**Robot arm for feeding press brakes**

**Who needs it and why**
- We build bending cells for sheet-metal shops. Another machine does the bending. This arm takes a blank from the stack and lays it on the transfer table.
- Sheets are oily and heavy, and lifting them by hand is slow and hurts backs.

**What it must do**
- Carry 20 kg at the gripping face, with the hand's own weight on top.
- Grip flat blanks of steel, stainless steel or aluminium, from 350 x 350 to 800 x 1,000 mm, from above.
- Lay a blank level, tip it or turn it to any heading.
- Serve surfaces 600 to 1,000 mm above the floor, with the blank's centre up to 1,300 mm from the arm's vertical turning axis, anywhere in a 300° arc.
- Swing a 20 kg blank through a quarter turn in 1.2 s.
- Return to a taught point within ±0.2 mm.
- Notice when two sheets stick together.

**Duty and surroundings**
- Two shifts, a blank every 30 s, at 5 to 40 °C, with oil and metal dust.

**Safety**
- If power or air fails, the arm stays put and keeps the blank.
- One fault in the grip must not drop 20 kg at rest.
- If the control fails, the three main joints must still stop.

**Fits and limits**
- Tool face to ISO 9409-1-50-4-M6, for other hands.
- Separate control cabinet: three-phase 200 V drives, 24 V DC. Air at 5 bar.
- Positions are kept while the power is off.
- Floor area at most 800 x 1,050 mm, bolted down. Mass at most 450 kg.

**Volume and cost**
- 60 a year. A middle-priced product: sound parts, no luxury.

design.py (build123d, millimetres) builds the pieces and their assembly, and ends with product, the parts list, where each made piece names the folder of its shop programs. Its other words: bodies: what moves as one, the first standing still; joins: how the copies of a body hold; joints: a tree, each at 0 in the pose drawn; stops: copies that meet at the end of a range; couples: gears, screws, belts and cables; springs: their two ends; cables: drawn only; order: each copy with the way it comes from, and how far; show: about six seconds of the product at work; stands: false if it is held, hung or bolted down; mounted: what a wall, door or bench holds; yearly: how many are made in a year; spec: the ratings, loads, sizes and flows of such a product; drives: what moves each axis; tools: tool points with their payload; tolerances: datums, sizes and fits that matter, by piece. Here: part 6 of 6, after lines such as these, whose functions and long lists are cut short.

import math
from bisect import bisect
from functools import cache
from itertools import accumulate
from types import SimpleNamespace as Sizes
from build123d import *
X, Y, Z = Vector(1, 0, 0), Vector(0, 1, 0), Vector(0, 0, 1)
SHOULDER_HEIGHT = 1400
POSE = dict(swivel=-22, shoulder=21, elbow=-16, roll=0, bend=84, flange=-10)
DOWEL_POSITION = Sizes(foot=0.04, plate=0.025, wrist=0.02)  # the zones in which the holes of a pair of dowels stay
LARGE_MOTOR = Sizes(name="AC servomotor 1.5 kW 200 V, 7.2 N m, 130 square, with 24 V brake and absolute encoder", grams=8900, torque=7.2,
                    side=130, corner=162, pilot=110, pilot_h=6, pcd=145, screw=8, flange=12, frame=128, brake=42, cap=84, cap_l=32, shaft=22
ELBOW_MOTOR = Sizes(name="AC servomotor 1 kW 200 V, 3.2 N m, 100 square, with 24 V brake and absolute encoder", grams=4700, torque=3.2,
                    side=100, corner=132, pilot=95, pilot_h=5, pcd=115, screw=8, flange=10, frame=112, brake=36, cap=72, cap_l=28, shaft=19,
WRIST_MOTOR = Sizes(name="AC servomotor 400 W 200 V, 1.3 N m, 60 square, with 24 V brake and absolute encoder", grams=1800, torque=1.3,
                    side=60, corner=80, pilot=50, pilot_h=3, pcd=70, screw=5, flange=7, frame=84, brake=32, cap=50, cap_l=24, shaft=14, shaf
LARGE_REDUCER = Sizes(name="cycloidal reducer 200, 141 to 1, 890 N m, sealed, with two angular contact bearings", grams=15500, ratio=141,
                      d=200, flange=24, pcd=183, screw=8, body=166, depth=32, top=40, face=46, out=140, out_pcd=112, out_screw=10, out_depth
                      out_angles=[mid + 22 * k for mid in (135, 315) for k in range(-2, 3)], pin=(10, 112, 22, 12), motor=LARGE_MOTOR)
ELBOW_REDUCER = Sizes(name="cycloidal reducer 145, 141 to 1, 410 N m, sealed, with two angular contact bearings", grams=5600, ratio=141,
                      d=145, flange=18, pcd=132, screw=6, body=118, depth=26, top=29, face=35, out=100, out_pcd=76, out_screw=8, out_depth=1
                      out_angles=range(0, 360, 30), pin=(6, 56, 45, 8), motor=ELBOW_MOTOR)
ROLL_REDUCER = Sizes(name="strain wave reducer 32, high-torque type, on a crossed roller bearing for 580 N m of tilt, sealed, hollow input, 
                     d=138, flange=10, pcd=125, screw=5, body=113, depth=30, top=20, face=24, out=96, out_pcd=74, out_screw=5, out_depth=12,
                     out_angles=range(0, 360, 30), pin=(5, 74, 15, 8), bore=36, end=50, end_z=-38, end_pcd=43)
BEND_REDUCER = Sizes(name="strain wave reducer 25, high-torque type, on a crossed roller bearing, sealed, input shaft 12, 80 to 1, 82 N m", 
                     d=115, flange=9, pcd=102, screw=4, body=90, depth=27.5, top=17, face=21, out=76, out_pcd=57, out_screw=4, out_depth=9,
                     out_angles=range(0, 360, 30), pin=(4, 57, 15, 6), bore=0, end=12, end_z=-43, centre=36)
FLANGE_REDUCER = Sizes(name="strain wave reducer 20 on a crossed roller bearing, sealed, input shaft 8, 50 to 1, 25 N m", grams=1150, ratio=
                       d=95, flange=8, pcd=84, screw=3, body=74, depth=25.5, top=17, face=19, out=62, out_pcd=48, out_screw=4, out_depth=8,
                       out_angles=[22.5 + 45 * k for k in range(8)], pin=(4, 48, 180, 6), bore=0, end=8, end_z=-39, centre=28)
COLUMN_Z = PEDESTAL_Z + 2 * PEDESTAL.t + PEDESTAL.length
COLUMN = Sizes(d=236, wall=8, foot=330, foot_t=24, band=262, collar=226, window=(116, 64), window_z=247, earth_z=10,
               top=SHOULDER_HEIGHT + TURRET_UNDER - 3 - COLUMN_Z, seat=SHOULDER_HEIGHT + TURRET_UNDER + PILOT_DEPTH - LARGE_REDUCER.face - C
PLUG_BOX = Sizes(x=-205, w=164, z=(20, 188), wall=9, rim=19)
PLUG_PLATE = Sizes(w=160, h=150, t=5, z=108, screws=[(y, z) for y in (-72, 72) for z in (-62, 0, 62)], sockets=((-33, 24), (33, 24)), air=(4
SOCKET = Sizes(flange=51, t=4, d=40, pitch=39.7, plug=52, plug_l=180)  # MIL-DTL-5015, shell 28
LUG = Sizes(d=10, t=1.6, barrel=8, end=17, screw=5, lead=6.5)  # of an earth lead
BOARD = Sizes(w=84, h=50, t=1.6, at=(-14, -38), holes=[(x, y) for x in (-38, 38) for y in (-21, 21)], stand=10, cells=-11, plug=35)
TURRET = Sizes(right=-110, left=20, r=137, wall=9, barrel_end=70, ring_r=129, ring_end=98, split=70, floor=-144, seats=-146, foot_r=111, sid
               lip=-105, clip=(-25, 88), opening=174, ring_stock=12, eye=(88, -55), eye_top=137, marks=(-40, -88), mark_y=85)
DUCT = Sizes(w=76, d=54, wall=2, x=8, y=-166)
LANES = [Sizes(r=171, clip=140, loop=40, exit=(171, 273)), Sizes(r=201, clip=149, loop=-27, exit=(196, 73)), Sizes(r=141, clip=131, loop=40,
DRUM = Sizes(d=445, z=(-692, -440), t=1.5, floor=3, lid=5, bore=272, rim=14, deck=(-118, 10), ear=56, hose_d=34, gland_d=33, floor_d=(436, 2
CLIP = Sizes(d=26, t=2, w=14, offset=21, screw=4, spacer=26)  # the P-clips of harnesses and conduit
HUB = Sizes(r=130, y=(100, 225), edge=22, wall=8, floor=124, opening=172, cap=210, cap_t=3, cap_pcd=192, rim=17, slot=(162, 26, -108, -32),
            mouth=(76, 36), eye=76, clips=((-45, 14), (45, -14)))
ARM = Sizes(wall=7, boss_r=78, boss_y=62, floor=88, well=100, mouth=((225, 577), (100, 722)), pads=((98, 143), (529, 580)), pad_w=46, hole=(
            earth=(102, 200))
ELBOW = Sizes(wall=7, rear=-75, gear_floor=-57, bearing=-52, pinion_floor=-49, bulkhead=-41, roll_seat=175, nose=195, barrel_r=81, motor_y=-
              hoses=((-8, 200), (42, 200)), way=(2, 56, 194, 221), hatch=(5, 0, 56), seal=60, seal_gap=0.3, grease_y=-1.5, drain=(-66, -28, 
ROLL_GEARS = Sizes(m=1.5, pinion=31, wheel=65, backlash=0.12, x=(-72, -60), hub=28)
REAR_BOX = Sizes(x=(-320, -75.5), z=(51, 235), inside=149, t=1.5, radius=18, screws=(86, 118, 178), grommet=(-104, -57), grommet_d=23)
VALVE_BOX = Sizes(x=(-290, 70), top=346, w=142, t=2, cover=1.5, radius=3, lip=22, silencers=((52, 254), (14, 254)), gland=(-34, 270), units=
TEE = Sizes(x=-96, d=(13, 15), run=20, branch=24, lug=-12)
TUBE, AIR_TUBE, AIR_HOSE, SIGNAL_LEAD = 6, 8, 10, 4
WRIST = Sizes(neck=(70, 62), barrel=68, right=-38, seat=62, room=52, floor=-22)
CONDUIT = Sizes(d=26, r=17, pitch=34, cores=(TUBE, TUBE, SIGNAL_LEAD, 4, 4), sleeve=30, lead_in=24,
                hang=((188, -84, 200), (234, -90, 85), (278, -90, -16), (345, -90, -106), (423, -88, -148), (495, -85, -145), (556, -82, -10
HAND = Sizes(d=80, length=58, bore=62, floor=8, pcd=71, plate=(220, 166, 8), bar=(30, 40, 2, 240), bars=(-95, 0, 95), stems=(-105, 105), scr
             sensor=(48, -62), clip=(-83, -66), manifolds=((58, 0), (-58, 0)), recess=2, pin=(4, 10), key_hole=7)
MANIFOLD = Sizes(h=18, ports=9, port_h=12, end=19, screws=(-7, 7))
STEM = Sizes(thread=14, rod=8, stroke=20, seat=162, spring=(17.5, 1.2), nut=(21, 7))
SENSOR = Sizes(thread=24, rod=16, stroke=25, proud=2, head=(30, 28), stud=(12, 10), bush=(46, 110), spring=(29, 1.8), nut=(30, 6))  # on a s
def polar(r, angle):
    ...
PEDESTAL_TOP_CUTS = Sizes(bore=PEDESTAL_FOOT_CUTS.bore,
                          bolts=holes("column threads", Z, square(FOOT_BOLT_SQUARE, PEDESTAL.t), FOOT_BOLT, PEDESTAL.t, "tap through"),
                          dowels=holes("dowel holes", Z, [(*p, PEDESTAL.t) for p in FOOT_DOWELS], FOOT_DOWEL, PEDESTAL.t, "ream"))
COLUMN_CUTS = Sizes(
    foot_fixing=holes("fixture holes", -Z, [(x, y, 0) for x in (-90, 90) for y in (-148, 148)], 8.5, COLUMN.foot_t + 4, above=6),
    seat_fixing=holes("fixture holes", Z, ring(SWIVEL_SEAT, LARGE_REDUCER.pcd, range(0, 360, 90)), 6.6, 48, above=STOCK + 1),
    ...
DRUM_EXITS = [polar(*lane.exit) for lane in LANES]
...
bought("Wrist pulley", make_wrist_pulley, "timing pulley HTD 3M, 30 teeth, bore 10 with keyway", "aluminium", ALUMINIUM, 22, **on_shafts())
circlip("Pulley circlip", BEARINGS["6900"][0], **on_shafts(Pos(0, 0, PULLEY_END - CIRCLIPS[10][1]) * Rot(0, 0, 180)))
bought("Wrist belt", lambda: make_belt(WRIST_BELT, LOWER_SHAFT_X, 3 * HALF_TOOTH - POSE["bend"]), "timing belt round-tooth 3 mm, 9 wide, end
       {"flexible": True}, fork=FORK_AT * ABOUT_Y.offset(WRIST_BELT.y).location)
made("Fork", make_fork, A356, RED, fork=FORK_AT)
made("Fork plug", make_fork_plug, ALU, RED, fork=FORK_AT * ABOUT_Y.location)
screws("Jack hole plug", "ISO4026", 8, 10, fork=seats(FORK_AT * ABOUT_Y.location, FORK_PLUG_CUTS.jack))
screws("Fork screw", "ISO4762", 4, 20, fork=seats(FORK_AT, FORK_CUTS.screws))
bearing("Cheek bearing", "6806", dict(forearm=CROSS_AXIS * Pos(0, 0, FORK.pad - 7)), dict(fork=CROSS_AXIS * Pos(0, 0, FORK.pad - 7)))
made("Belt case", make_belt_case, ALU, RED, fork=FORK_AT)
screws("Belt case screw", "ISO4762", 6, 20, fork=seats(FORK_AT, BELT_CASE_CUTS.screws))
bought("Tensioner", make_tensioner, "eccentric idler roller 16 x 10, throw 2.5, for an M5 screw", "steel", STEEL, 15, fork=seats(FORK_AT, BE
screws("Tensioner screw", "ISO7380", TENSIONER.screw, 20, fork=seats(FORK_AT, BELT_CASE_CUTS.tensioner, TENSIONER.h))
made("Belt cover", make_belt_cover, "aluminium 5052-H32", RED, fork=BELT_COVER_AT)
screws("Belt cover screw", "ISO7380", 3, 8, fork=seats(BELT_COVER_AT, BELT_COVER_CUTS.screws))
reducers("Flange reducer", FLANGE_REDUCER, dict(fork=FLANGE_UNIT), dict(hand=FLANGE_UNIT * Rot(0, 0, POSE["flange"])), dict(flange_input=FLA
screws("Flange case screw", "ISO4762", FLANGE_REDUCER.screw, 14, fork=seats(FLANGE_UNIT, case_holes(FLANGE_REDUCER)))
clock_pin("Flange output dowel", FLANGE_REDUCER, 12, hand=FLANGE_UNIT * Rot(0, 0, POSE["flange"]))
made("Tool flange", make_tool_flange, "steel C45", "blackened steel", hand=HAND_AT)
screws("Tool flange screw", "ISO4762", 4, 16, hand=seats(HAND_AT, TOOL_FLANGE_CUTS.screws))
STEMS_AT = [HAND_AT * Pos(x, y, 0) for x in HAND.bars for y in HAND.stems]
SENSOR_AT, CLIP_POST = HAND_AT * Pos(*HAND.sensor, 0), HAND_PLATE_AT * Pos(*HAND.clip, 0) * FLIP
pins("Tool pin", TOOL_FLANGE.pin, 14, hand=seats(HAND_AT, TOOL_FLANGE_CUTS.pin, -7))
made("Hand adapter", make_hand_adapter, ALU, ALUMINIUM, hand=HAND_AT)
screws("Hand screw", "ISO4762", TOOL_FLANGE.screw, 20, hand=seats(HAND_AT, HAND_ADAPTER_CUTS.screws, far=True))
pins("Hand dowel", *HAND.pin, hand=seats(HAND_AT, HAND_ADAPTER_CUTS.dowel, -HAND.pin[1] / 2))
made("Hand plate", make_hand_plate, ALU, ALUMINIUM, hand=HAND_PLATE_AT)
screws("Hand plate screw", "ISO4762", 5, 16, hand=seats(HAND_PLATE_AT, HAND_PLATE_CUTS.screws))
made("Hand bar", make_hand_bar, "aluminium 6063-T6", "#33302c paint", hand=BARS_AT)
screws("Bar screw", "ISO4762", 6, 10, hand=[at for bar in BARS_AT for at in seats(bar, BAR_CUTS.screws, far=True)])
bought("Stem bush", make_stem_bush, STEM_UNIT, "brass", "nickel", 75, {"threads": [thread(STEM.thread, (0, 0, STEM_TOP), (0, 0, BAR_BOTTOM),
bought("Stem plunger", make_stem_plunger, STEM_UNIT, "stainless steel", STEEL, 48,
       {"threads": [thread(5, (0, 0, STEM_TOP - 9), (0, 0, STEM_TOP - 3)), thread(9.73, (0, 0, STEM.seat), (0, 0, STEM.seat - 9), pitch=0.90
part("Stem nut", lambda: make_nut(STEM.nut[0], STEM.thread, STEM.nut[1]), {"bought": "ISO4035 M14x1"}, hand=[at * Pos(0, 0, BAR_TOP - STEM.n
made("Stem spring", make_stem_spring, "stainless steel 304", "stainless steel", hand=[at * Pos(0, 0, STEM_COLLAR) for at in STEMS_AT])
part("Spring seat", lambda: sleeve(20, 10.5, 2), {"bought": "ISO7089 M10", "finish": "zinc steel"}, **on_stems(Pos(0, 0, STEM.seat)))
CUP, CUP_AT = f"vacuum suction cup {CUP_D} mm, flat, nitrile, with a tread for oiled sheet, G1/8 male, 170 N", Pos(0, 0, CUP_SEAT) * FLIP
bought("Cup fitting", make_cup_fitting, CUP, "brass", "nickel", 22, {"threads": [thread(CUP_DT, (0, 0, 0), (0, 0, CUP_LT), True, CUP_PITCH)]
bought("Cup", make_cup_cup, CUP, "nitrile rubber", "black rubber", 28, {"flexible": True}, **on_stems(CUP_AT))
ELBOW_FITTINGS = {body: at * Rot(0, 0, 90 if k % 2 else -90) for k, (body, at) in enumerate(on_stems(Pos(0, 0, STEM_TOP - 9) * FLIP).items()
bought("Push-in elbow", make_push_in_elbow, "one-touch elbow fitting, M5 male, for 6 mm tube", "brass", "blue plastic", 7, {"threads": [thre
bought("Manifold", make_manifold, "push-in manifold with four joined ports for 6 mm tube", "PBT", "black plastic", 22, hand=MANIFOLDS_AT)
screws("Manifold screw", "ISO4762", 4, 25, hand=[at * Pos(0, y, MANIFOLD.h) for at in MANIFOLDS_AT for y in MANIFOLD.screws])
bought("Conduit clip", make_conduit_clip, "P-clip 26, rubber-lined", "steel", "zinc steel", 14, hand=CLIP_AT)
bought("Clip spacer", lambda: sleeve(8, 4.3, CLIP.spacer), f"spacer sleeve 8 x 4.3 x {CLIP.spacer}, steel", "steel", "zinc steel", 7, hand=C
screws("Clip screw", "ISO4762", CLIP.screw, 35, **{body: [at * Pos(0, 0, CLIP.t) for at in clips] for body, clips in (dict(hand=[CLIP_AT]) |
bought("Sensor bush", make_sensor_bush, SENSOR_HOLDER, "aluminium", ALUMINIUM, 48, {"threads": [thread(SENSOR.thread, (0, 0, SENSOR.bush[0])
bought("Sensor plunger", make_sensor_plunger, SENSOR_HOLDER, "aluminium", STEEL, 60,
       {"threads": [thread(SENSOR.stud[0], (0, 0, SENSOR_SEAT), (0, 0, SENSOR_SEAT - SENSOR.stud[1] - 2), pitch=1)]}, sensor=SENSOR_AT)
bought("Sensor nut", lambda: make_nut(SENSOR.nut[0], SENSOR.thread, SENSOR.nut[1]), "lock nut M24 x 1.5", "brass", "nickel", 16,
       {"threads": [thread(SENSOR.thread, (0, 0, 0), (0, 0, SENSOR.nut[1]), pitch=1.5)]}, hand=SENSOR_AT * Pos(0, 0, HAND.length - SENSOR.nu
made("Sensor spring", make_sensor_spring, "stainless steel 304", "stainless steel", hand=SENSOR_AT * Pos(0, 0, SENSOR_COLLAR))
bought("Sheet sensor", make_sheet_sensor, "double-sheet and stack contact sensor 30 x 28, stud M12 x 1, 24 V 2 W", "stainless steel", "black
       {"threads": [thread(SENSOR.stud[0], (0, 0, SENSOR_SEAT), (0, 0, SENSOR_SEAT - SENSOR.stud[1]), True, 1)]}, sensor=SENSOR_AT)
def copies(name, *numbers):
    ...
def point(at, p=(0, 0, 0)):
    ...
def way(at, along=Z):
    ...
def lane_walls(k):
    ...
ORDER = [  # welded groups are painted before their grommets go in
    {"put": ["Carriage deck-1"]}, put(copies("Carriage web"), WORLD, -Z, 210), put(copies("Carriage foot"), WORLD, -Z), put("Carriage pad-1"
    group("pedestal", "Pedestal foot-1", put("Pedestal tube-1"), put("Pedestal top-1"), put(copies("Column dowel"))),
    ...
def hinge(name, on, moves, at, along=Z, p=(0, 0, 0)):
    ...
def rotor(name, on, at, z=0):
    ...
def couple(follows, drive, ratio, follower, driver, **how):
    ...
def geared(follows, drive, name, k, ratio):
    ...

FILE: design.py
def drive(joint, motor, k, rated, peak, speed, **how):
    return {"joint": joint, "by": [f"{motor} stator-{k}", f"{motor} rotor-{k}"], "rated": rated, "peak": peak, "speed": speed, "brake": True, **how}


def welds(*pairs):
    return [[a, b, "weld"] for a, b in pairs]


def presses(*pairs):
    return [[a, b, "press"] for a, b in pairs]


def bonds(*pairs):
    """With retaining compound."""
    return [[a, b, "glue"] for a, b in pairs]


BODIES = {"base": []}

for piece_name, piece in PARTS.items():
    for copy, (body, _) in zip(copies(piece_name), piece.places):
        BODIES.setdefault(body, []).append(copy)


def via(body, at, *points):
    """Points (x, y, z) of a cable's way in the frame at; three more numbers give its direction there."""
    return [(body, Vector(point(at, p[:3])), Vector(way(at, p[3:])) if len(p) > 3 else None) for p in points]


def in_drum(r, angle, z, along, up=0):
    """A point of a harness in the drum; along and up give its direction round the column and upward."""
    return (*polar(r, angle), z, *polar(along, angle + 90), up)


def in_clip(body, at, along, *ends):
    return via(body, at, *[(CLIP_CENTRE[0], end * along * CLIP.w / 2, CLIP_CENTRE[1], 0, along, 0) for end in ends or (0,)])


def into(body, motor_at, motor, side):
    return via(body, motor_at, (*motor_plug(motor, side), *X))


def onto_lug(body):
    return via(body, LUGS_AT[body], (LUG.end, 0, LUG_AXIS, *-X))


def cable(d, *parts, finish="black rubber"):
    spots = [spot for part in parts for spot in part]
    places = [p for _, p, _ in spots]
    legs = [(b - a).normalized() for a, b in zip(places, places[1:])]
    return {"d": d, "finish": finish, "through": [[body, [round(v, 1) for v in p], [round(v, 3) for v in (given or a + b).normalized()]]
                                                  for (body, p, given), a, b in zip(spots, legs[:1] + legs, legs + legs[-1:])]}


HOSE = 26
LEADS = {1: Sizes(large=11, elbow=9, wrist=7), -1: Sizes(large=7, elbow=6, wrist=6)}  # power with the brake's pair, and encoder
FIXED_BEND, LOOP_BEND = 60, 82  # a harness's radius where it lies still, and where it flexes
DRUM_LOW = SHOULDER_HEIGHT + DRUM.z[0] + DRUM.floor + CLIP_CENTRE[1]
WINDOW_Z = COLUMN_Z + COLUMN.window_z
COIL = Sizes(r=34, pitch=245, start=85, turns=2, y=163)  # of the two harnesses in the lower arm
SOCKET_Z, SOCKET_X, PLUG_X = COLUMN_Z + PLUG_PLATE.z + PLUG_PLATE.sockets[0][1], PLUG_BOX.x - PLUG_PLATE.t + 16, PLUG_BOX.x - PLUG_PLATE.t - SOCKET.plug_l
SWIVEL_FRAME, HARNESS_Y = Rot(0, 0, POSE["swivel"]), HUB.slot[0]
THIRD_START, THIRD_END = (10, 40, WINDOW_Z - 70), (-27, -8, -88)  # of the third harness, in the column and in the turret


def from_socket(y):
    return via("base", WORLD, (SOCKET_X, y, SOCKET_Z, *X))


def through_drum(k):
    """From its clip round the floor, back in an upright loop that rolls at half the swivel's speed, and up through the ceiling."""
    lane, arc = LANES[k], lambda length: math.degrees(length / LANES[k].r)
    foot, top, high, (out, end) = lane.loop + POSE["swivel"] / 2, lane.loop - POSE["swivel"] / 2, DRUM_LOW + 2 * LOOP_BEND, lane.exit
    run = lambda a, b: [a + (b - a) * n / math.ceil(abs(b - a) / 40) for n in range(1, math.ceil(abs(b - a) / 40) + 1)]
    loop = lambda at, turn: in_drum(lane.r, at - arc(polar(LOOP_BEND, turn)[1]), DRUM_LOW + LOOP_BEND - polar(LOOP_BEND, turn)[0], -polar(1, turn)[0], polar(1, turn)[1])
    rise = lambda turn: in_drum(lane.r + (out - lane.r) * (turn / 90) ** 5, end - arc(FIXED_BEND - polar(FIXED_BEND, turn)[1]), high + FIXED_BEND - polar(FIXED_BEND, turn)[0], *polar(1, turn))
    return (in_clip("base", LANE_CLIPS[k], CLIP_SIDES[k]) + via("base", WORLD, *[in_drum(lane.r, a, DRUM_LOW, -1) for a in run(lane.clip, foot)], loop(foot, 45), loop(foot, 90))
            + via("turret", SWIVEL_FRAME, loop(top, 135), loop(top, 180), *[in_drum(lane.r, a, high, 1) for a in run(top, end - arc(FIXED_BEND))], rise(45), rise(90)))


def up_the_arm(k):
    """From the hub's mouth through its clip, up the lower arm in a coil, out of the open top and over to a gland on the elbow housing."""
    (gx, gz), side, lead = ELBOW.hoses[k], 2 * k - 1, COIL.pitch / math.tau
    turns = [(90 - 90 * side + a, COIL.start + COIL.pitch * a / 360) for a in range(45, 360 * COIL.turns, 45)]
    coil = [(polar(COIL.r, a)[0], COIL.y + polar(COIL.r, a)[1], z, *polar(COIL.r, a + 90), lead) for a, z in turns]
    return (via("arm", ARM_AT, (15 * side, HARNESS_Y, -HUB.r, *Z)) + in_clip("arm", POST_CLIPS["arm"][k], side) + via("arm", ARM_AT, *coil)
            + via("elbow", ELBOW_AT, (gx, 184, gz - 82, *Z), (gx, ELBOW.pad_y + 24, gz, *-Y), (gx, ELBOW.pad_y - 22, gz, *-Y)))


def to_rear_box(gland, place, dz):
    """From a harness's end to one of four places in the way through the motor plate."""
    (gx, gz), (left, right, low, high) = ELBOW.hoses[gland], ELBOW.way
    y, z = left + (right - left) * (place + 1) / 5, (low + high) / 2 + dz
    return via("elbow", ELBOW_AT, (gx, ELBOW.pad_y - 22, gz + dz, *-Y), (ELBOW.bulkhead + 4 * gland, y, z, *-X), (PLATE_REAR, y, z, *-X))


def motor_leads(side):
    """Side 1: power and brake, from the first plug. Side -1: encoders, from the second."""
    gland, y, d = (1 - side) // 2, side * PLUG_PLATE.sockets[1][0], LEADS[side]
    out, dz = 4.5 * side, 4.5 * side
    return [cable(d.large, from_socket(y), via("base", WORLD, (-100, 1.5 * y, SOCKET_Z + 18), (-20, 2.3 * y, 760, *Z), (-88, 0.9 * y, 895)), into("base", SWIVEL_UNIT * ADAPTER_AT, LARGE_MOTOR, side)),
            cable(d.large, from_socket(y), via("base", WORLD, (-120, 14 + 0.5 * y, SOCKET_Z + 2), (-44, 46 + 1.2 * out, SOCKET_Z - 12), (THIRD_START[0], THIRD_START[1] + out, THIRD_START[2], *Z))),
            cable(d.large, via("turret", TURRET_AT, (THIRD_END[0], THIRD_END[1], THIRD_END[2] + dz, *-Y), (4, -50, 1.5 * dz - 78), (58, -72, 2 * dz - 30), (85, -110, 2 * dz, *-Y), (83, -152, 2 * dz, *-Y)),
                  into("turret", SHOULDER_UNIT * ADAPTER_AT, LARGE_MOTOR, -side)),
            cable(d.elbow, to_rear_box(gland, 0, dz), via("elbow", ELBOW_AT, (-119 + out, -10, 219 + dz / 2), (-113 + out, -50, 220), (-108 + out, -68, 190, *-Z), (-106 + out, -67, 110, *-Z),
                                                          (REAR_BOX.grommet[0] + out, REAR_BOX.grommet[1], REAR_BOX.z[0], *-Z), (-108 + out, -100, 2 * dz - 10), (-92, -160, 2 * dz)),
                  into("elbow", ELBOW_MOTOR_AT, ELBOW_MOTOR, -side)),
            cable(d.wrist, to_rear_box(gland, 1, dz), via("elbow", ELBOW_AT, (-150, -8 - 10 * side, 222), (-190, ROLL_MOTOR_AT[0] - 10 * side, 228, *-X)), into("elbow", WRIST_MOTORS_AT[0], WRIST_MOTOR, -side)),
            cable(d.wrist, to_rear_box(gland, 2, dz), via("elbow", ELBOW_AT, (-125, 36, 214 + dz), (-170, BEND_MOTOR_AT[0] - 9 * side, 220), (-243, BEND_MOTOR_AT[0] - 10 * side, 226, *-X)),
                  into("elbow", WRIST_MOTORS_AT[1], WRIST_MOTOR, -side)),
            cable(d.wrist, to_rear_box(gland, 3, dz), via("elbow", ELBOW_AT, (-130, 64, 218 + dz), (-276, 66, 218 + dz, *-X), (-306 - out, 66, 184, *-Z), (-300 - out, 62, 128 + 2 * dz)),
                  into("elbow", WRIST_MOTORS_AT[2], WRIST_MOTOR, -side))]


CLIP_X, CLIP_Y, CLIP_Z = HAND.clip[0] + CLIP.offset, HAND.clip[1] + CLIP.w / 2, HAND.length - CLIP.spacer - CLIP_CENTRE[1]  # where the cores leave the hand's clip
HAND_SLEEVE = (CLIP_X, CLIP_Y - CONDUIT.sleeve, CLIP_Z)
GLAND_X, HAND_IN_ELBOW = (VALVE_BOX.x[1] - 12, VALVE_BOX.x[1] + CONDUIT.sleeve), ELBOW_AT.inverse() * HAND_AT
CONDUIT_LINE = Edge.make_spline([Vector(GLAND_X[1], *VALVE_BOX.gland), *map(Vector, CONDUIT.hang), Vector(point(HAND_IN_ELBOW, HAND_SLEEVE))], [X, Vector(way(HAND_IN_ELBOW, Y))], scale=False)


def coiled(k):
    """One core of the retractile coil, from the sleeve in the valve box's gland to the sleeve in the hand's clip."""
    length, lead, bundle = CONDUIT_LINE.length, CONDUIT.pitch / math.tau, CONDUIT.d / 4
    behind = (sum(CONDUIT.cores[:k]) + CONDUIT.cores[k] / 2) * math.hypot(CONDUIT.r, lead) / CONDUIT.r
    count = round(4 * (length - 2 * CONDUIT.lead_in) / CONDUIT.pitch)
    stations = [CONDUIT.lead_in + (length - 2 * CONDUIT.lead_in) * n / count for n in range(count + 1)]
    turns = [(s, CONDUIT.r, math.degrees((s - behind) / lead), CONDUIT.r) for s in stations]
    spots = []
    for s, r, angle, round_it in [(0, bundle, turns[0][2] - 70, 0), *turns, (length, bundle, turns[-1][2] + 70, 0)]:
        at, along = CONDUIT_LINE.position_at(s / length), CONDUIT_LINE.tangent_at(s / length)
        across = Plane(at, x_dir=Y - along * along.Y, z_dir=along)
        heading = across.from_local_coords((*polar(round_it, angle + 90), lead)) - at
        spots += via("hand" if s > length - 3 * CONDUIT.pitch else "elbow", ELBOW_AT, (*across.from_local_coords(polar(r, angle)), *heading))
    return spots


def from_harness(x, y):
    """From the second harness's end up into the valve box, beside the middle of the way there."""
    (gx, gz), (hx, hy, _) = ELBOW.hoses[1], ELBOW.hatch
    return via("elbow", ELBOW_AT, (gx, ELBOW.pad_y - 22, gz - 4, *-Y), (hx + x + 14, hy + y + 8, gz + 6), (hx + x, hy + y, ELBOW.top, *Z))


def into_gland(y, z):
    return via("elbow", ELBOW_AT, (GLAND_X[0], VALVE_BOX.gland[0] + y, VALVE_BOX.gland[1] + z, *X))


def vacuum_circuit(k):
    """Air and valve lead to an ejector, its exhaust, and its vacuum line through the coil to a manifold and three cups.
    Two stand at corners of the hand and one in the middle of the far side, so that either circuit alone holds 20 kg, with 49, 49 and 98 N on its cups."""
    y, side, x, top = VALVE_BOX.units[k], 2 * k - 1, VALVE_BOX.unit_x, EJECTOR_Z
    mx, ports, end = abs(HAND.manifolds[k][0]), HAND.length - MANIFOLD.port_h, MANIFOLD.end
    inner, outer, half_turn = mx - MANIFOLD.ports, mx + MANIFOLD.ports, HAND_AT * Rot(0, 0, 180 * k)
    around = [[(-55, -22, 11), (-48, 20, 8), (-24, 48, 8), (18, 56, 12, *X), (52, 54, 26)], []][k]
    tubes = [cable(TUBE, via("elbow", TEE_AT, (0, side * TEE.run, TEE.d[1] / 2, 0, side, 0)), via("elbow", ELBOW_AT, (x + 44, y, top + 22, *-X)), finish="blue plastic"),
             cable(SIGNAL_LEAD, from_harness(6, 10 * side), via("elbow", ELBOW_AT, (-50, 0.6 * y, top + 52), (x + 44, y, top + 42, *-X))),
             cable(TUBE, via("elbow", ELBOW_AT, (x - 44, y, top + 17, *-X), (VALVE_BOX.x[0] + 12, *VALVE_BOX.silencers[1 - k], *-X)), finish="blue plastic"),
             cable(TUBE, via("elbow", ELBOW_AT, (x + 12, y, top + 63, *X)), into_gland(4 * side, 4), coiled(k), via("hand", HAND_AT, (CLIP_X - 5 * side, CLIP_Y, CLIP_Z + 3, *Y), *around),
                   via("hand", half_turn, (outer, end, ports, *-Y)), finish="black plastic")]
    ways = ([(outer, -end, ports, *-Y)], [(inner, -end, ports, *-Y), (36, -39, 48), (0, -50, 52, *-X), (-58, -45, 52, *-X), (-92, -58, 43)], [(inner, end, ports, *Y), (38, 42, 42), (8, 64, 37)])
    for stem, points in zip(((5, 1, 4), (2, 6, 3))[k], ways):
        tubes.append(cable(TUBE, via("hand", half_turn, *points), via(f"stem {stem}", ELBOW_FITTINGS[f"stem_{stem}"], (18, 0, 11, *-X)), finish="black plastic"))
    return tubes


# Supply, from the cabinet, which is left out with its six drives, contactors and stop chain:
#   3 x 200 V from the drives, power plug: swivel and shoulder 9 A (25 A at their peak torque) on 1.5 mm2 and two 13 A poles a phase; elbow 6 A (11 A) on 1 mm2,
#     roll, bend and flange 2.8 A (7 A) on 0.5 mm2 and one pole a phase; a pole for each motor's earth and one for its screen; each motor has its own drive
#   24 V 4 A from the safety board, twelve poles of the power plug: six brakes, 0.9 A on the large motors and 0.3 to 0.6 A on the others. Each has two poles, a pair in its
#     motor's power lead and an output of its own, so the cabinet's hold-to-run keys free one axis at a time without drive power; a stop drops this rail and both contactors
#   5 V 1.5 A from the drives, signal plug: six serial encoders; the battery board's 6 V keeps them counting while the power is off
#   24 V 1 A from the I/O board, signal plug: the ejectors' valves (outputs), their vacuum switches and the sheet sensor (inputs)
#   air at 5 bar, bulkhead union: one tube of 8 through the second harness to the tee in the valve box, and one of 6 from there to each ejector
# The cabinet has the 20 A breaker, the fuses of the 24 V rails and each drive's overload trip.
# Each power lead earths its motor and so its link; the column has an earth screw of its own, the lower arm one on a core of the first harness, and the rear box a lead to the elbow housing.
# The first harness holds the power leads of axes 3 to 6, the second their encoder leads, the hand's three signal leads and the air, the third the shoulder's leads.
# Each is a conduit of 26 with a bore of 21; the fullest, the first, needs 20, and the second 19.
# Slack: the shoulder's range needs 650 between clips, and both loops under the hub have more; the elbow's needs 150, and the coil in the lower arm gives 160
# The hand's coil hangs free with roll and flange at zero, and pulls out to 2,000; the ends of the bend, the roll and the flange together need 1,660
CABLES = [
    cable(24, via("base", WORLD, (PLUG_X, 33, SOCKET_Z, *-X), (-510, 30, 555), (-575, 20, 400), (-640, 10, 200), (-690, 0, 70), (-790, 0, 12, *-X))),
    cable(24, via("base", WORLD, (PLUG_X, -33, SOCKET_Z, *-X), (-490, -36, 570), (-545, -40, 400), (-566, -44, 150), (-670, -50, 12, *-X))),
    cable(AIR_HOSE, via("base", AIR_AT, (0, 0, 22, *Z)), via("base", WORLD, (-280, -56, 520), (-330, -70, 370), (-478, -70, 232), (-600, -80, 95), (-720, -90, 5, *-X))),
    cable(LUG.lead, via("base", WORLD, (PLUG_X, 33, SOCKET_Z - 14, *-X), (-470, -6, 530), (-515, -60, 400), (-450, -85, 280), (-335, -100, 335), (-215, -105, 480), (-175, -60, 513)), onto_lug("base")),
    cable(HOSE, from_socket(33), via("base", WORLD, (-88, 28, SOCKET_Z - 54, *X), (-10, 6, WINDOW_Z - 92, *Z), (-86, -11, WINDOW_Z - 10, -1, 0.1, 0.1), (-143, 25, WINDOW_Z - 17, -0.5, 0.9, -0.2)), through_drum(0),
          via("turret", TURRET_AT, (DUCT.x - 4, DUCT.y - 6, -84, *Z), (-4, TURRET.right + 12, -6, *Y), (0, -28, -48, 0, 1, -1.4)), in_clip("turret", POST_CLIPS["turret"][0], 1),
          via("turret", TURRET_AT, (-38, 162, -135), (-105, 196, -250), (-42, 170, -338), (58, 152, -280)), up_the_arm(0)),
    cable(HOSE, from_socket(-33), via("base", WORLD, (-88, -30, SOCKET_Z - 54, *X), (-10, -32, WINDOW_Z - 92, *Z), (-105, -37, WINDOW_Z - 4, -1, 0.1, 0), (-187, 29, WINDOW_Z - 19, -0.3, 1, -0.1)), through_drum(1),
          via("turret", TURRET_AT, (*DRUM_EXITS[1], DRUM.z[1] + 24, *Z), (51, 207, -281), (-55, 258, -222), (-117, 281, -316), (-10, 257, -411), (100, 219, -327), (114, 172, -212)), up_the_arm(1)),
    cable(HOSE, via("base", WORLD, (*THIRD_START, *Z), (-61, -10, WINDOW_Z + 28, -1, 0, 0.1), (-123, 26, WINDOW_Z + 7, -0.4, 0.8, -0.5)), through_drum(2),
          via("turret", TURRET_AT, (*DRUM_EXITS[2], DRUM.z[1] + 24, *Z), (-169, 78, -290), (-142, 96, -168), (-59, 89, -103), (THIRD_END[0], TURRET.left, THIRD_END[2], *-Y), (*THIRD_END, *-Y))),
    cable(AIR_TUBE, via("base", AIR_AT, (0, 0, -22, *-Z)), via("base", WORLD, (-130, -46, SOCKET_Z - 60), (-88, -30, SOCKET_Z - 54)), finish="blue plastic"),
    cable(AIR_TUBE, from_harness(-8, 0), via("elbow", TEE_AT, (64, 0, 18, *-X), (TEE.branch, 0, TEE.d[1] / 2, *-X)), finish="blue plastic"),
    cable(5, via("base", BOARD_AT, (BOARD.plug, 0, 7, *Z)), via("base", WORLD, (-160, -26, SOCKET_Z - 28, *Z), (SOCKET_X, -33, SOCKET_Z, *-X))),
    *motor_leads(1), *motor_leads(-1), *vacuum_circuit(0), *vacuum_circuit(1),
    cable(CONDUIT.d, via("elbow", ELBOW_AT, *[(x, *VALVE_BOX.gland, *X) for x in GLAND_X]), finish="black plastic"),
    cable(CONDUIT.d, via("hand", HAND_AT, (*HAND_SLEEVE, *Y), (CLIP_X, CLIP_Y, CLIP_Z, *Y)), finish="black plastic"),
    cable(SIGNAL_LEAD, from_harness(14, 0), via("elbow", ELBOW_AT, (32, -22, 260)), into_gland(0, -5), coiled(2),
          via("hand", HAND_AT, (CLIP_X, CLIP_Y, CLIP_Z - 6, *Y), (-50, -39, 0), (-22, -48, -4), (24, -60, -6, *X)), via("sensor", SENSOR_AT, (0, 0, SENSOR_TOP, *Z), (0, 0, SENSOR_SEAT - SENSOR.stud[1], *Z))),
    *[cable(CONDUIT.cores[k], into_gland(y, -3), coiled(k), via("hand", HAND_AT, (CLIP_X + y, CLIP_Y, CLIP_Z - 4, *Y)), finish="black plastic") for k, y in ((3, -6), (4, 6))],
    cable(LUG.lead, via("arm", ARM_AT, (-30, HARNESS_Y, 30, -0.3, 0.2, 1), (-44, 184, 150, *Z), (-70, *ARM.hole[:2], *-X), (-90, *ARM.hole[:2], *-X), (-122, 156, 205, *-Y), (-96, 104, 205)), onto_lug("arm"), finish="grey plastic"),
    cable(LUG.lead, via("elbow", PANEL_SEATS[PANEL_EARTH], (LUG.end, 0, LUG_AXIS, *X)), via("elbow", ELBOW_AT, (-103, 77, 46), (-94, 83, 74), (-66, 83, 114), (-20, 79, 152)), onto_lug("elbow"), finish="grey plastic"),
]


def in_position(dowels, zone):
    """What a piece's drawing asks of a pair of dowel holes."""
    return {"features": [{"at": point(WORLD, p - dowels.out * dowels.depth / 2), "size": "H7", "position": zone} for p in dowels.spots]}


product = {
    "name": "ASTRO-100 six-axis loading robot with suction hand",
    "yearly": 60,
    "pieces": {name: piece.entry for name, piece in PARTS.items()},
    "bodies": BODIES,
    "joins": [  # carriage and pedestal are MAG welded, the covers TIG welded along their corners
        *welds(*[("Carriage deck-1", c) for c in copies("Carriage web") + copies("Carriage foot") + copies("Carriage pad")],
               ("Pedestal tube-1", "Pedestal foot-1"), ("Pedestal tube-1", "Pedestal top-1"), ("Drum shell-1", "Drum lid-1"), ("Drum shell-1", "Drum ceiling-1"),
               *[(plate_copy, wall) for k, plate_copy in enumerate(copies("Drum floor") + 2 * copies("Drum ceiling"), 1) for wall in lane_walls(k)],
               ("Duct-1", "Drum lid-1"), ("Drum gusset-1", "Drum lid-1"), ("Duct-1", "Duct head floor-1"), ("Duct head-1", "Duct head floor-1"), ("Duct head-1", "Duct head lid-1"),
               ("Hood strip-1", "Hood side-1"), *[("Motor cover-1", c) for c in copies("Motor cover cheek")], *[("Rear box-1", c) for c in copies("Rear box cheek")]),
        # Standoffs and the nuts of lid and panel are clinched
        *presses(("Swivel buffer-1", "Swivel stop dog-1"), ("Front gear seal-1", "Elbow housing-1"), ("Rear gear seal-1", "Motor plate-1"),
                 *zip(copies("Large output dowel"), copies("Large reducer output")), *[(f"{axis} output dowel-1", f"{axis} reducer output-1") for axis in ("Elbow", "Roll", "Bend", "Flange")],
                 ("Hand dowel-1", "Hand adapter-1"),
                 *[(c, "Valve tray-1") for c in copies("Lid nut")], *[(c, "Rear box-1") for c in copies("Panel nut")], *[(c, "Wrist neck-1") for c in copies("Wrist dowel")],
                 ("Arm grommet-1", "Lower arm-1"), *[(c, "Pedestal top-1") for c in copies("Column dowel")], *[(c, "Plug plate-1") for c in copies("Board standoff")],
                 *[(c, "Valve tray-1") for c in copies("Ejector standoff")], *[(c, "Elbow housing-1") for c in copies("Motor plate dowel")],
                 *zip(copies("Mitre pin"), copies("Small mitre")), ("Wheel pin-1", "Mitre wheel-1"),
                 ("Tool pin-1", "Tool flange-1"), ("Fork plug-1", "Fork-1"), ("Roll bearing inner ring-1", "Roll wheel-1"), ("Roll bearing outer ring-1", "Elbow housing-1"),
                 ("Rear bearing inner ring-1", "Bend shaft-1"), ("Front bearing inner ring-1", "Bend shaft-1"),
                 ("Pilot bearing inner ring-1", "Flange shaft-1"),
                 ("Cheek bearing inner ring-1", "Bearing cartridge-1"), ("Cheek bearing outer ring-1", "Belt case-1"),
                 *[(f"Cartridge bearing inner ring-{k}", f"Cross shaft-{(k + 1) // 2}") for k in range(1, 5)],
                 *[(f"Cartridge bearing outer ring-{2 * k}", f"Bearing cartridge-{k}") for k in (1, 2)]),
        *bonds(("Pilot bearing outer ring-1", "Mitre pinion-1"), *[(c, "Flange shaft-1") for c in copies("Steady bearing inner ring")], ("Middle bearing inner ring-1", "Bend shaft-1"),
               *[(c, "Motor plate-1") for c in copies("Pillar")], ("Edge trim-1", "Hood side-1"))],
    "joints": [
        hinge("swivel", "base", "turret", SWIVEL_UNIT), hinge("shoulder", "turret", "arm", SHOULDER_UNIT), hinge("elbow", "arm", "elbow", ELBOW_UNIT),
        hinge("roll", "elbow", "forearm", ROLL_UNIT), hinge("bend", "forearm", "fork", WRIST_AT, Y), hinge("flange", "fork", "hand", FLANGE_UNIT),
        rotor("swivel rotor", "base", SWIVEL_UNIT), rotor("shoulder rotor", "turret", SHOULDER_UNIT), rotor("elbow rotor", "elbow", ELBOW_UNIT),
        rotor("roll tube", "elbow", ROLL_UNIT), rotor("roll rotor", "elbow", PINION_AXIS, PLATE_REAR),
        rotor("bend input", "forearm", BEND_UNIT), rotor("bend shaft", "forearm", ROLL_AXIS, FRONT_BEARING_X), rotor("bend rotor", "elbow", PULLEY_AXIS, BRACKET_REAR),
        rotor("flange input", "fork", FLANGE_UNIT), rotor("lower shaft", "fork", LOWER_AXIS, WRIST.right), rotor("cross shaft", "forearm", CROSS_AXIS, WRIST.right),
        rotor("flange shaft", "forearm", ROLL_AXIS, PILOT_BEARING_X),
        *[{"name": f"stem {k}", "type": "slide", "on": "hand", "moves": f"stem {k}", "at": point(at, (0, 0, BAR_BOTTOM)), "axis": way(at, -Z), "range": [0, STEM.stroke]}
          for k, at in enumerate(STEMS_AT, 1)],
        {"name": "sensor", "type": "slide", "on": "hand", "moves": "sensor", "at": point(SENSOR_AT, (0, 0, SENSOR_COLLAR)), "axis": way(SENSOR_AT, -Z), "range": [0, SENSOR.stroke]}],
    # The buffers of swivel, shoulder and elbow lie beyond their ranges, and are met only if the controller fails
    "stops": [{"joint": f"stem {k}", "at": end, "between": [f"Stem plunger-{k}", f"Stem bush-{k}"]} for k in range(1, len(STEMS_AT) + 1) for end in (0, STEM.stroke)]
    + [{"joint": "sensor", "at": end, "between": ["Sensor plunger-1", "Sensor bush-1"]} for end in (0, SENSOR.stroke)],
    "springs": [{"copy": f"Stem spring-{k}", "from": ["hand", point(at, (0, 0, STEM_COLLAR))], "to": [f"stem {k}", point(at, (0, 0, STEM.seat))]} for k, at in enumerate(STEMS_AT, 1)]
    + [{"copy": "Sensor spring-1", "from": ["hand", point(SENSOR_AT, (0, 0, SENSOR_COLLAR))], "to": ["sensor", point(SENSOR_AT, (0, 0, SENSOR_SEAT))]}],
    # Ratios hold with the other axes at rest: the roll also turns both long shafts against their motors, and the bend the wrist belt's upper pulley
    "couples": [
        geared("swivel rotor", "swivel", "Large reducer", 1, -LARGE_REDUCER.ratio), geared("shoulder rotor", "shoulder", "Large reducer", 2, -LARGE_REDUCER.ratio),
        geared("elbow rotor", "elbow", "Elbow reducer", 1, ELBOW_REDUCER.ratio),
        geared("roll tube", "roll", "Roll reducer", 1, -ROLL_REDUCER.ratio), couple("roll rotor", "roll tube", -ROLL_GEARS.wheel / ROLL_GEARS.pinion, "Roll pinion-1", "Roll wheel-1"),
        geared("bend input", "bend", "Bend reducer", 1, -BEND_REDUCER.ratio), couple("bend shaft", "bend input", 1, "Mitre pinion-1", "Mitre wheel-1"),
        couple("bend rotor", "bend shaft", None, "Motor pulley-1", "Bend pulley-1", belt="Bend belt-1"),
        geared("flange input", "flange", "Flange reducer", 1, -FLANGE_REDUCER.ratio), couple("lower shaft", "flange input", 1, "Small mitre-3", "Small mitre-4"),
        couple("cross shaft", "lower shaft", None, "Wrist pulley-1", "Wrist pulley-2", belt="Wrist belt-1"), couple("flange shaft", "cross shaft", -1, "Small mitre-1", "Small mitre-2")],
    # Each rating is the lower of the reducer's and of motor torque x ratio x efficiency (0.8 cycloidal, 0.7 strain wave); the peaks are set by the drives' current limits
    # The flange's motor turns with the bend as well as with the roll
    "drives": [drive("swivel", "Large motor", 1, 810, 2200, 120), drive("shoulder", "Large motor", 2, 810, 2200, 120), drive("elbow", "Elbow motor", 1, 360, 670, 125),
               drive("roll", "Wrist motor", 1, 95, 216, 280), drive("bend", "Wrist motor", 2, 82, 178, 280, **{"with": "roll"}), drive("flange", "Wrist motor", 3, 25, 56, 300, **{"with": "roll"})],
    "tools": [{"on": "Hand plate-1", "at": point(HAND_AT, (0, 0, CUP_LIPS)), "payload_kg": 20}],
    "tolerances": {"Pedestal top": in_position(PEDESTAL_TOP_CUTS.dowels, DOWEL_POSITION.foot), "Column": in_position(COLUMN_CUTS.dowels, DOWEL_POSITION.foot),
                   "Elbow housing": in_position(ELBOW_CUTS.dowels, DOWEL_POSITION.plate), "Motor plate": in_position(MOTOR_PLATE_CUTS.dowels, DOWEL_POSITION.plate),
                   "Wrist neck": in_position(NECK_CUTS.dowels, DOWEL_POSITION.wrist), "Wrist body": in_position(WRIST_CUTS.neck_dowels, DOWEL_POSITION.wrist)},
    "cables": CABLES,
    "order": ORDER,
    "show": [
        {"move": {"swivel": 22, "shoulder": 30, "elbow": -6, "bend": -24, "flange": 10}, "seconds": 1.5},
        {"move": {"sensor": 12 + SENSOR.proud, **{f"stem {k}": 12 for k in range(1, len(STEMS_AT) + 1)}}, "seconds": 0.3},
        {"move": {"shoulder": -14, "elbow": 4, "bend": 10, "sensor": SENSOR.proud, **{f"stem {k}": 0 for k in range(1, len(STEMS_AT) + 1)}}, "seconds": 1},
        {"move": {"swivel": -130, "roll": 25, "bend": -15, "flange": 40}, "seconds": 1.6},
        {"move": {"swivel": -140, "shoulder": 6, "elbow": 20, "roll": 0, "bend": -26, "flange": -30}, "seconds": 1},
        {"move": {"swivel": 30, "shoulder": 0, "elbow": 0, "bend": 0, "flange": 0, "sensor": 0}, "seconds": 1.6}],
    "stands": False,
    "mounted": copies("Carriage foot"),  # by four M16 floor anchors
    "spec": {"grams": 400000,  # an estimate: about 220 kg of arm and 180 kg of pedestal, carriage and hand
             "flows": [{"of": "air", "bar": 0.85, "in": point(STEMS_AT[0] * CUP_AT, (0, 0, -8)), "out": point(ELBOW_FITTINGS["stem_1"], (12, 0, 11)), "bore": 2}],  # vacuum, through a stem
             "mates": [["Tool flange-1", "PCD 50"]]},
}
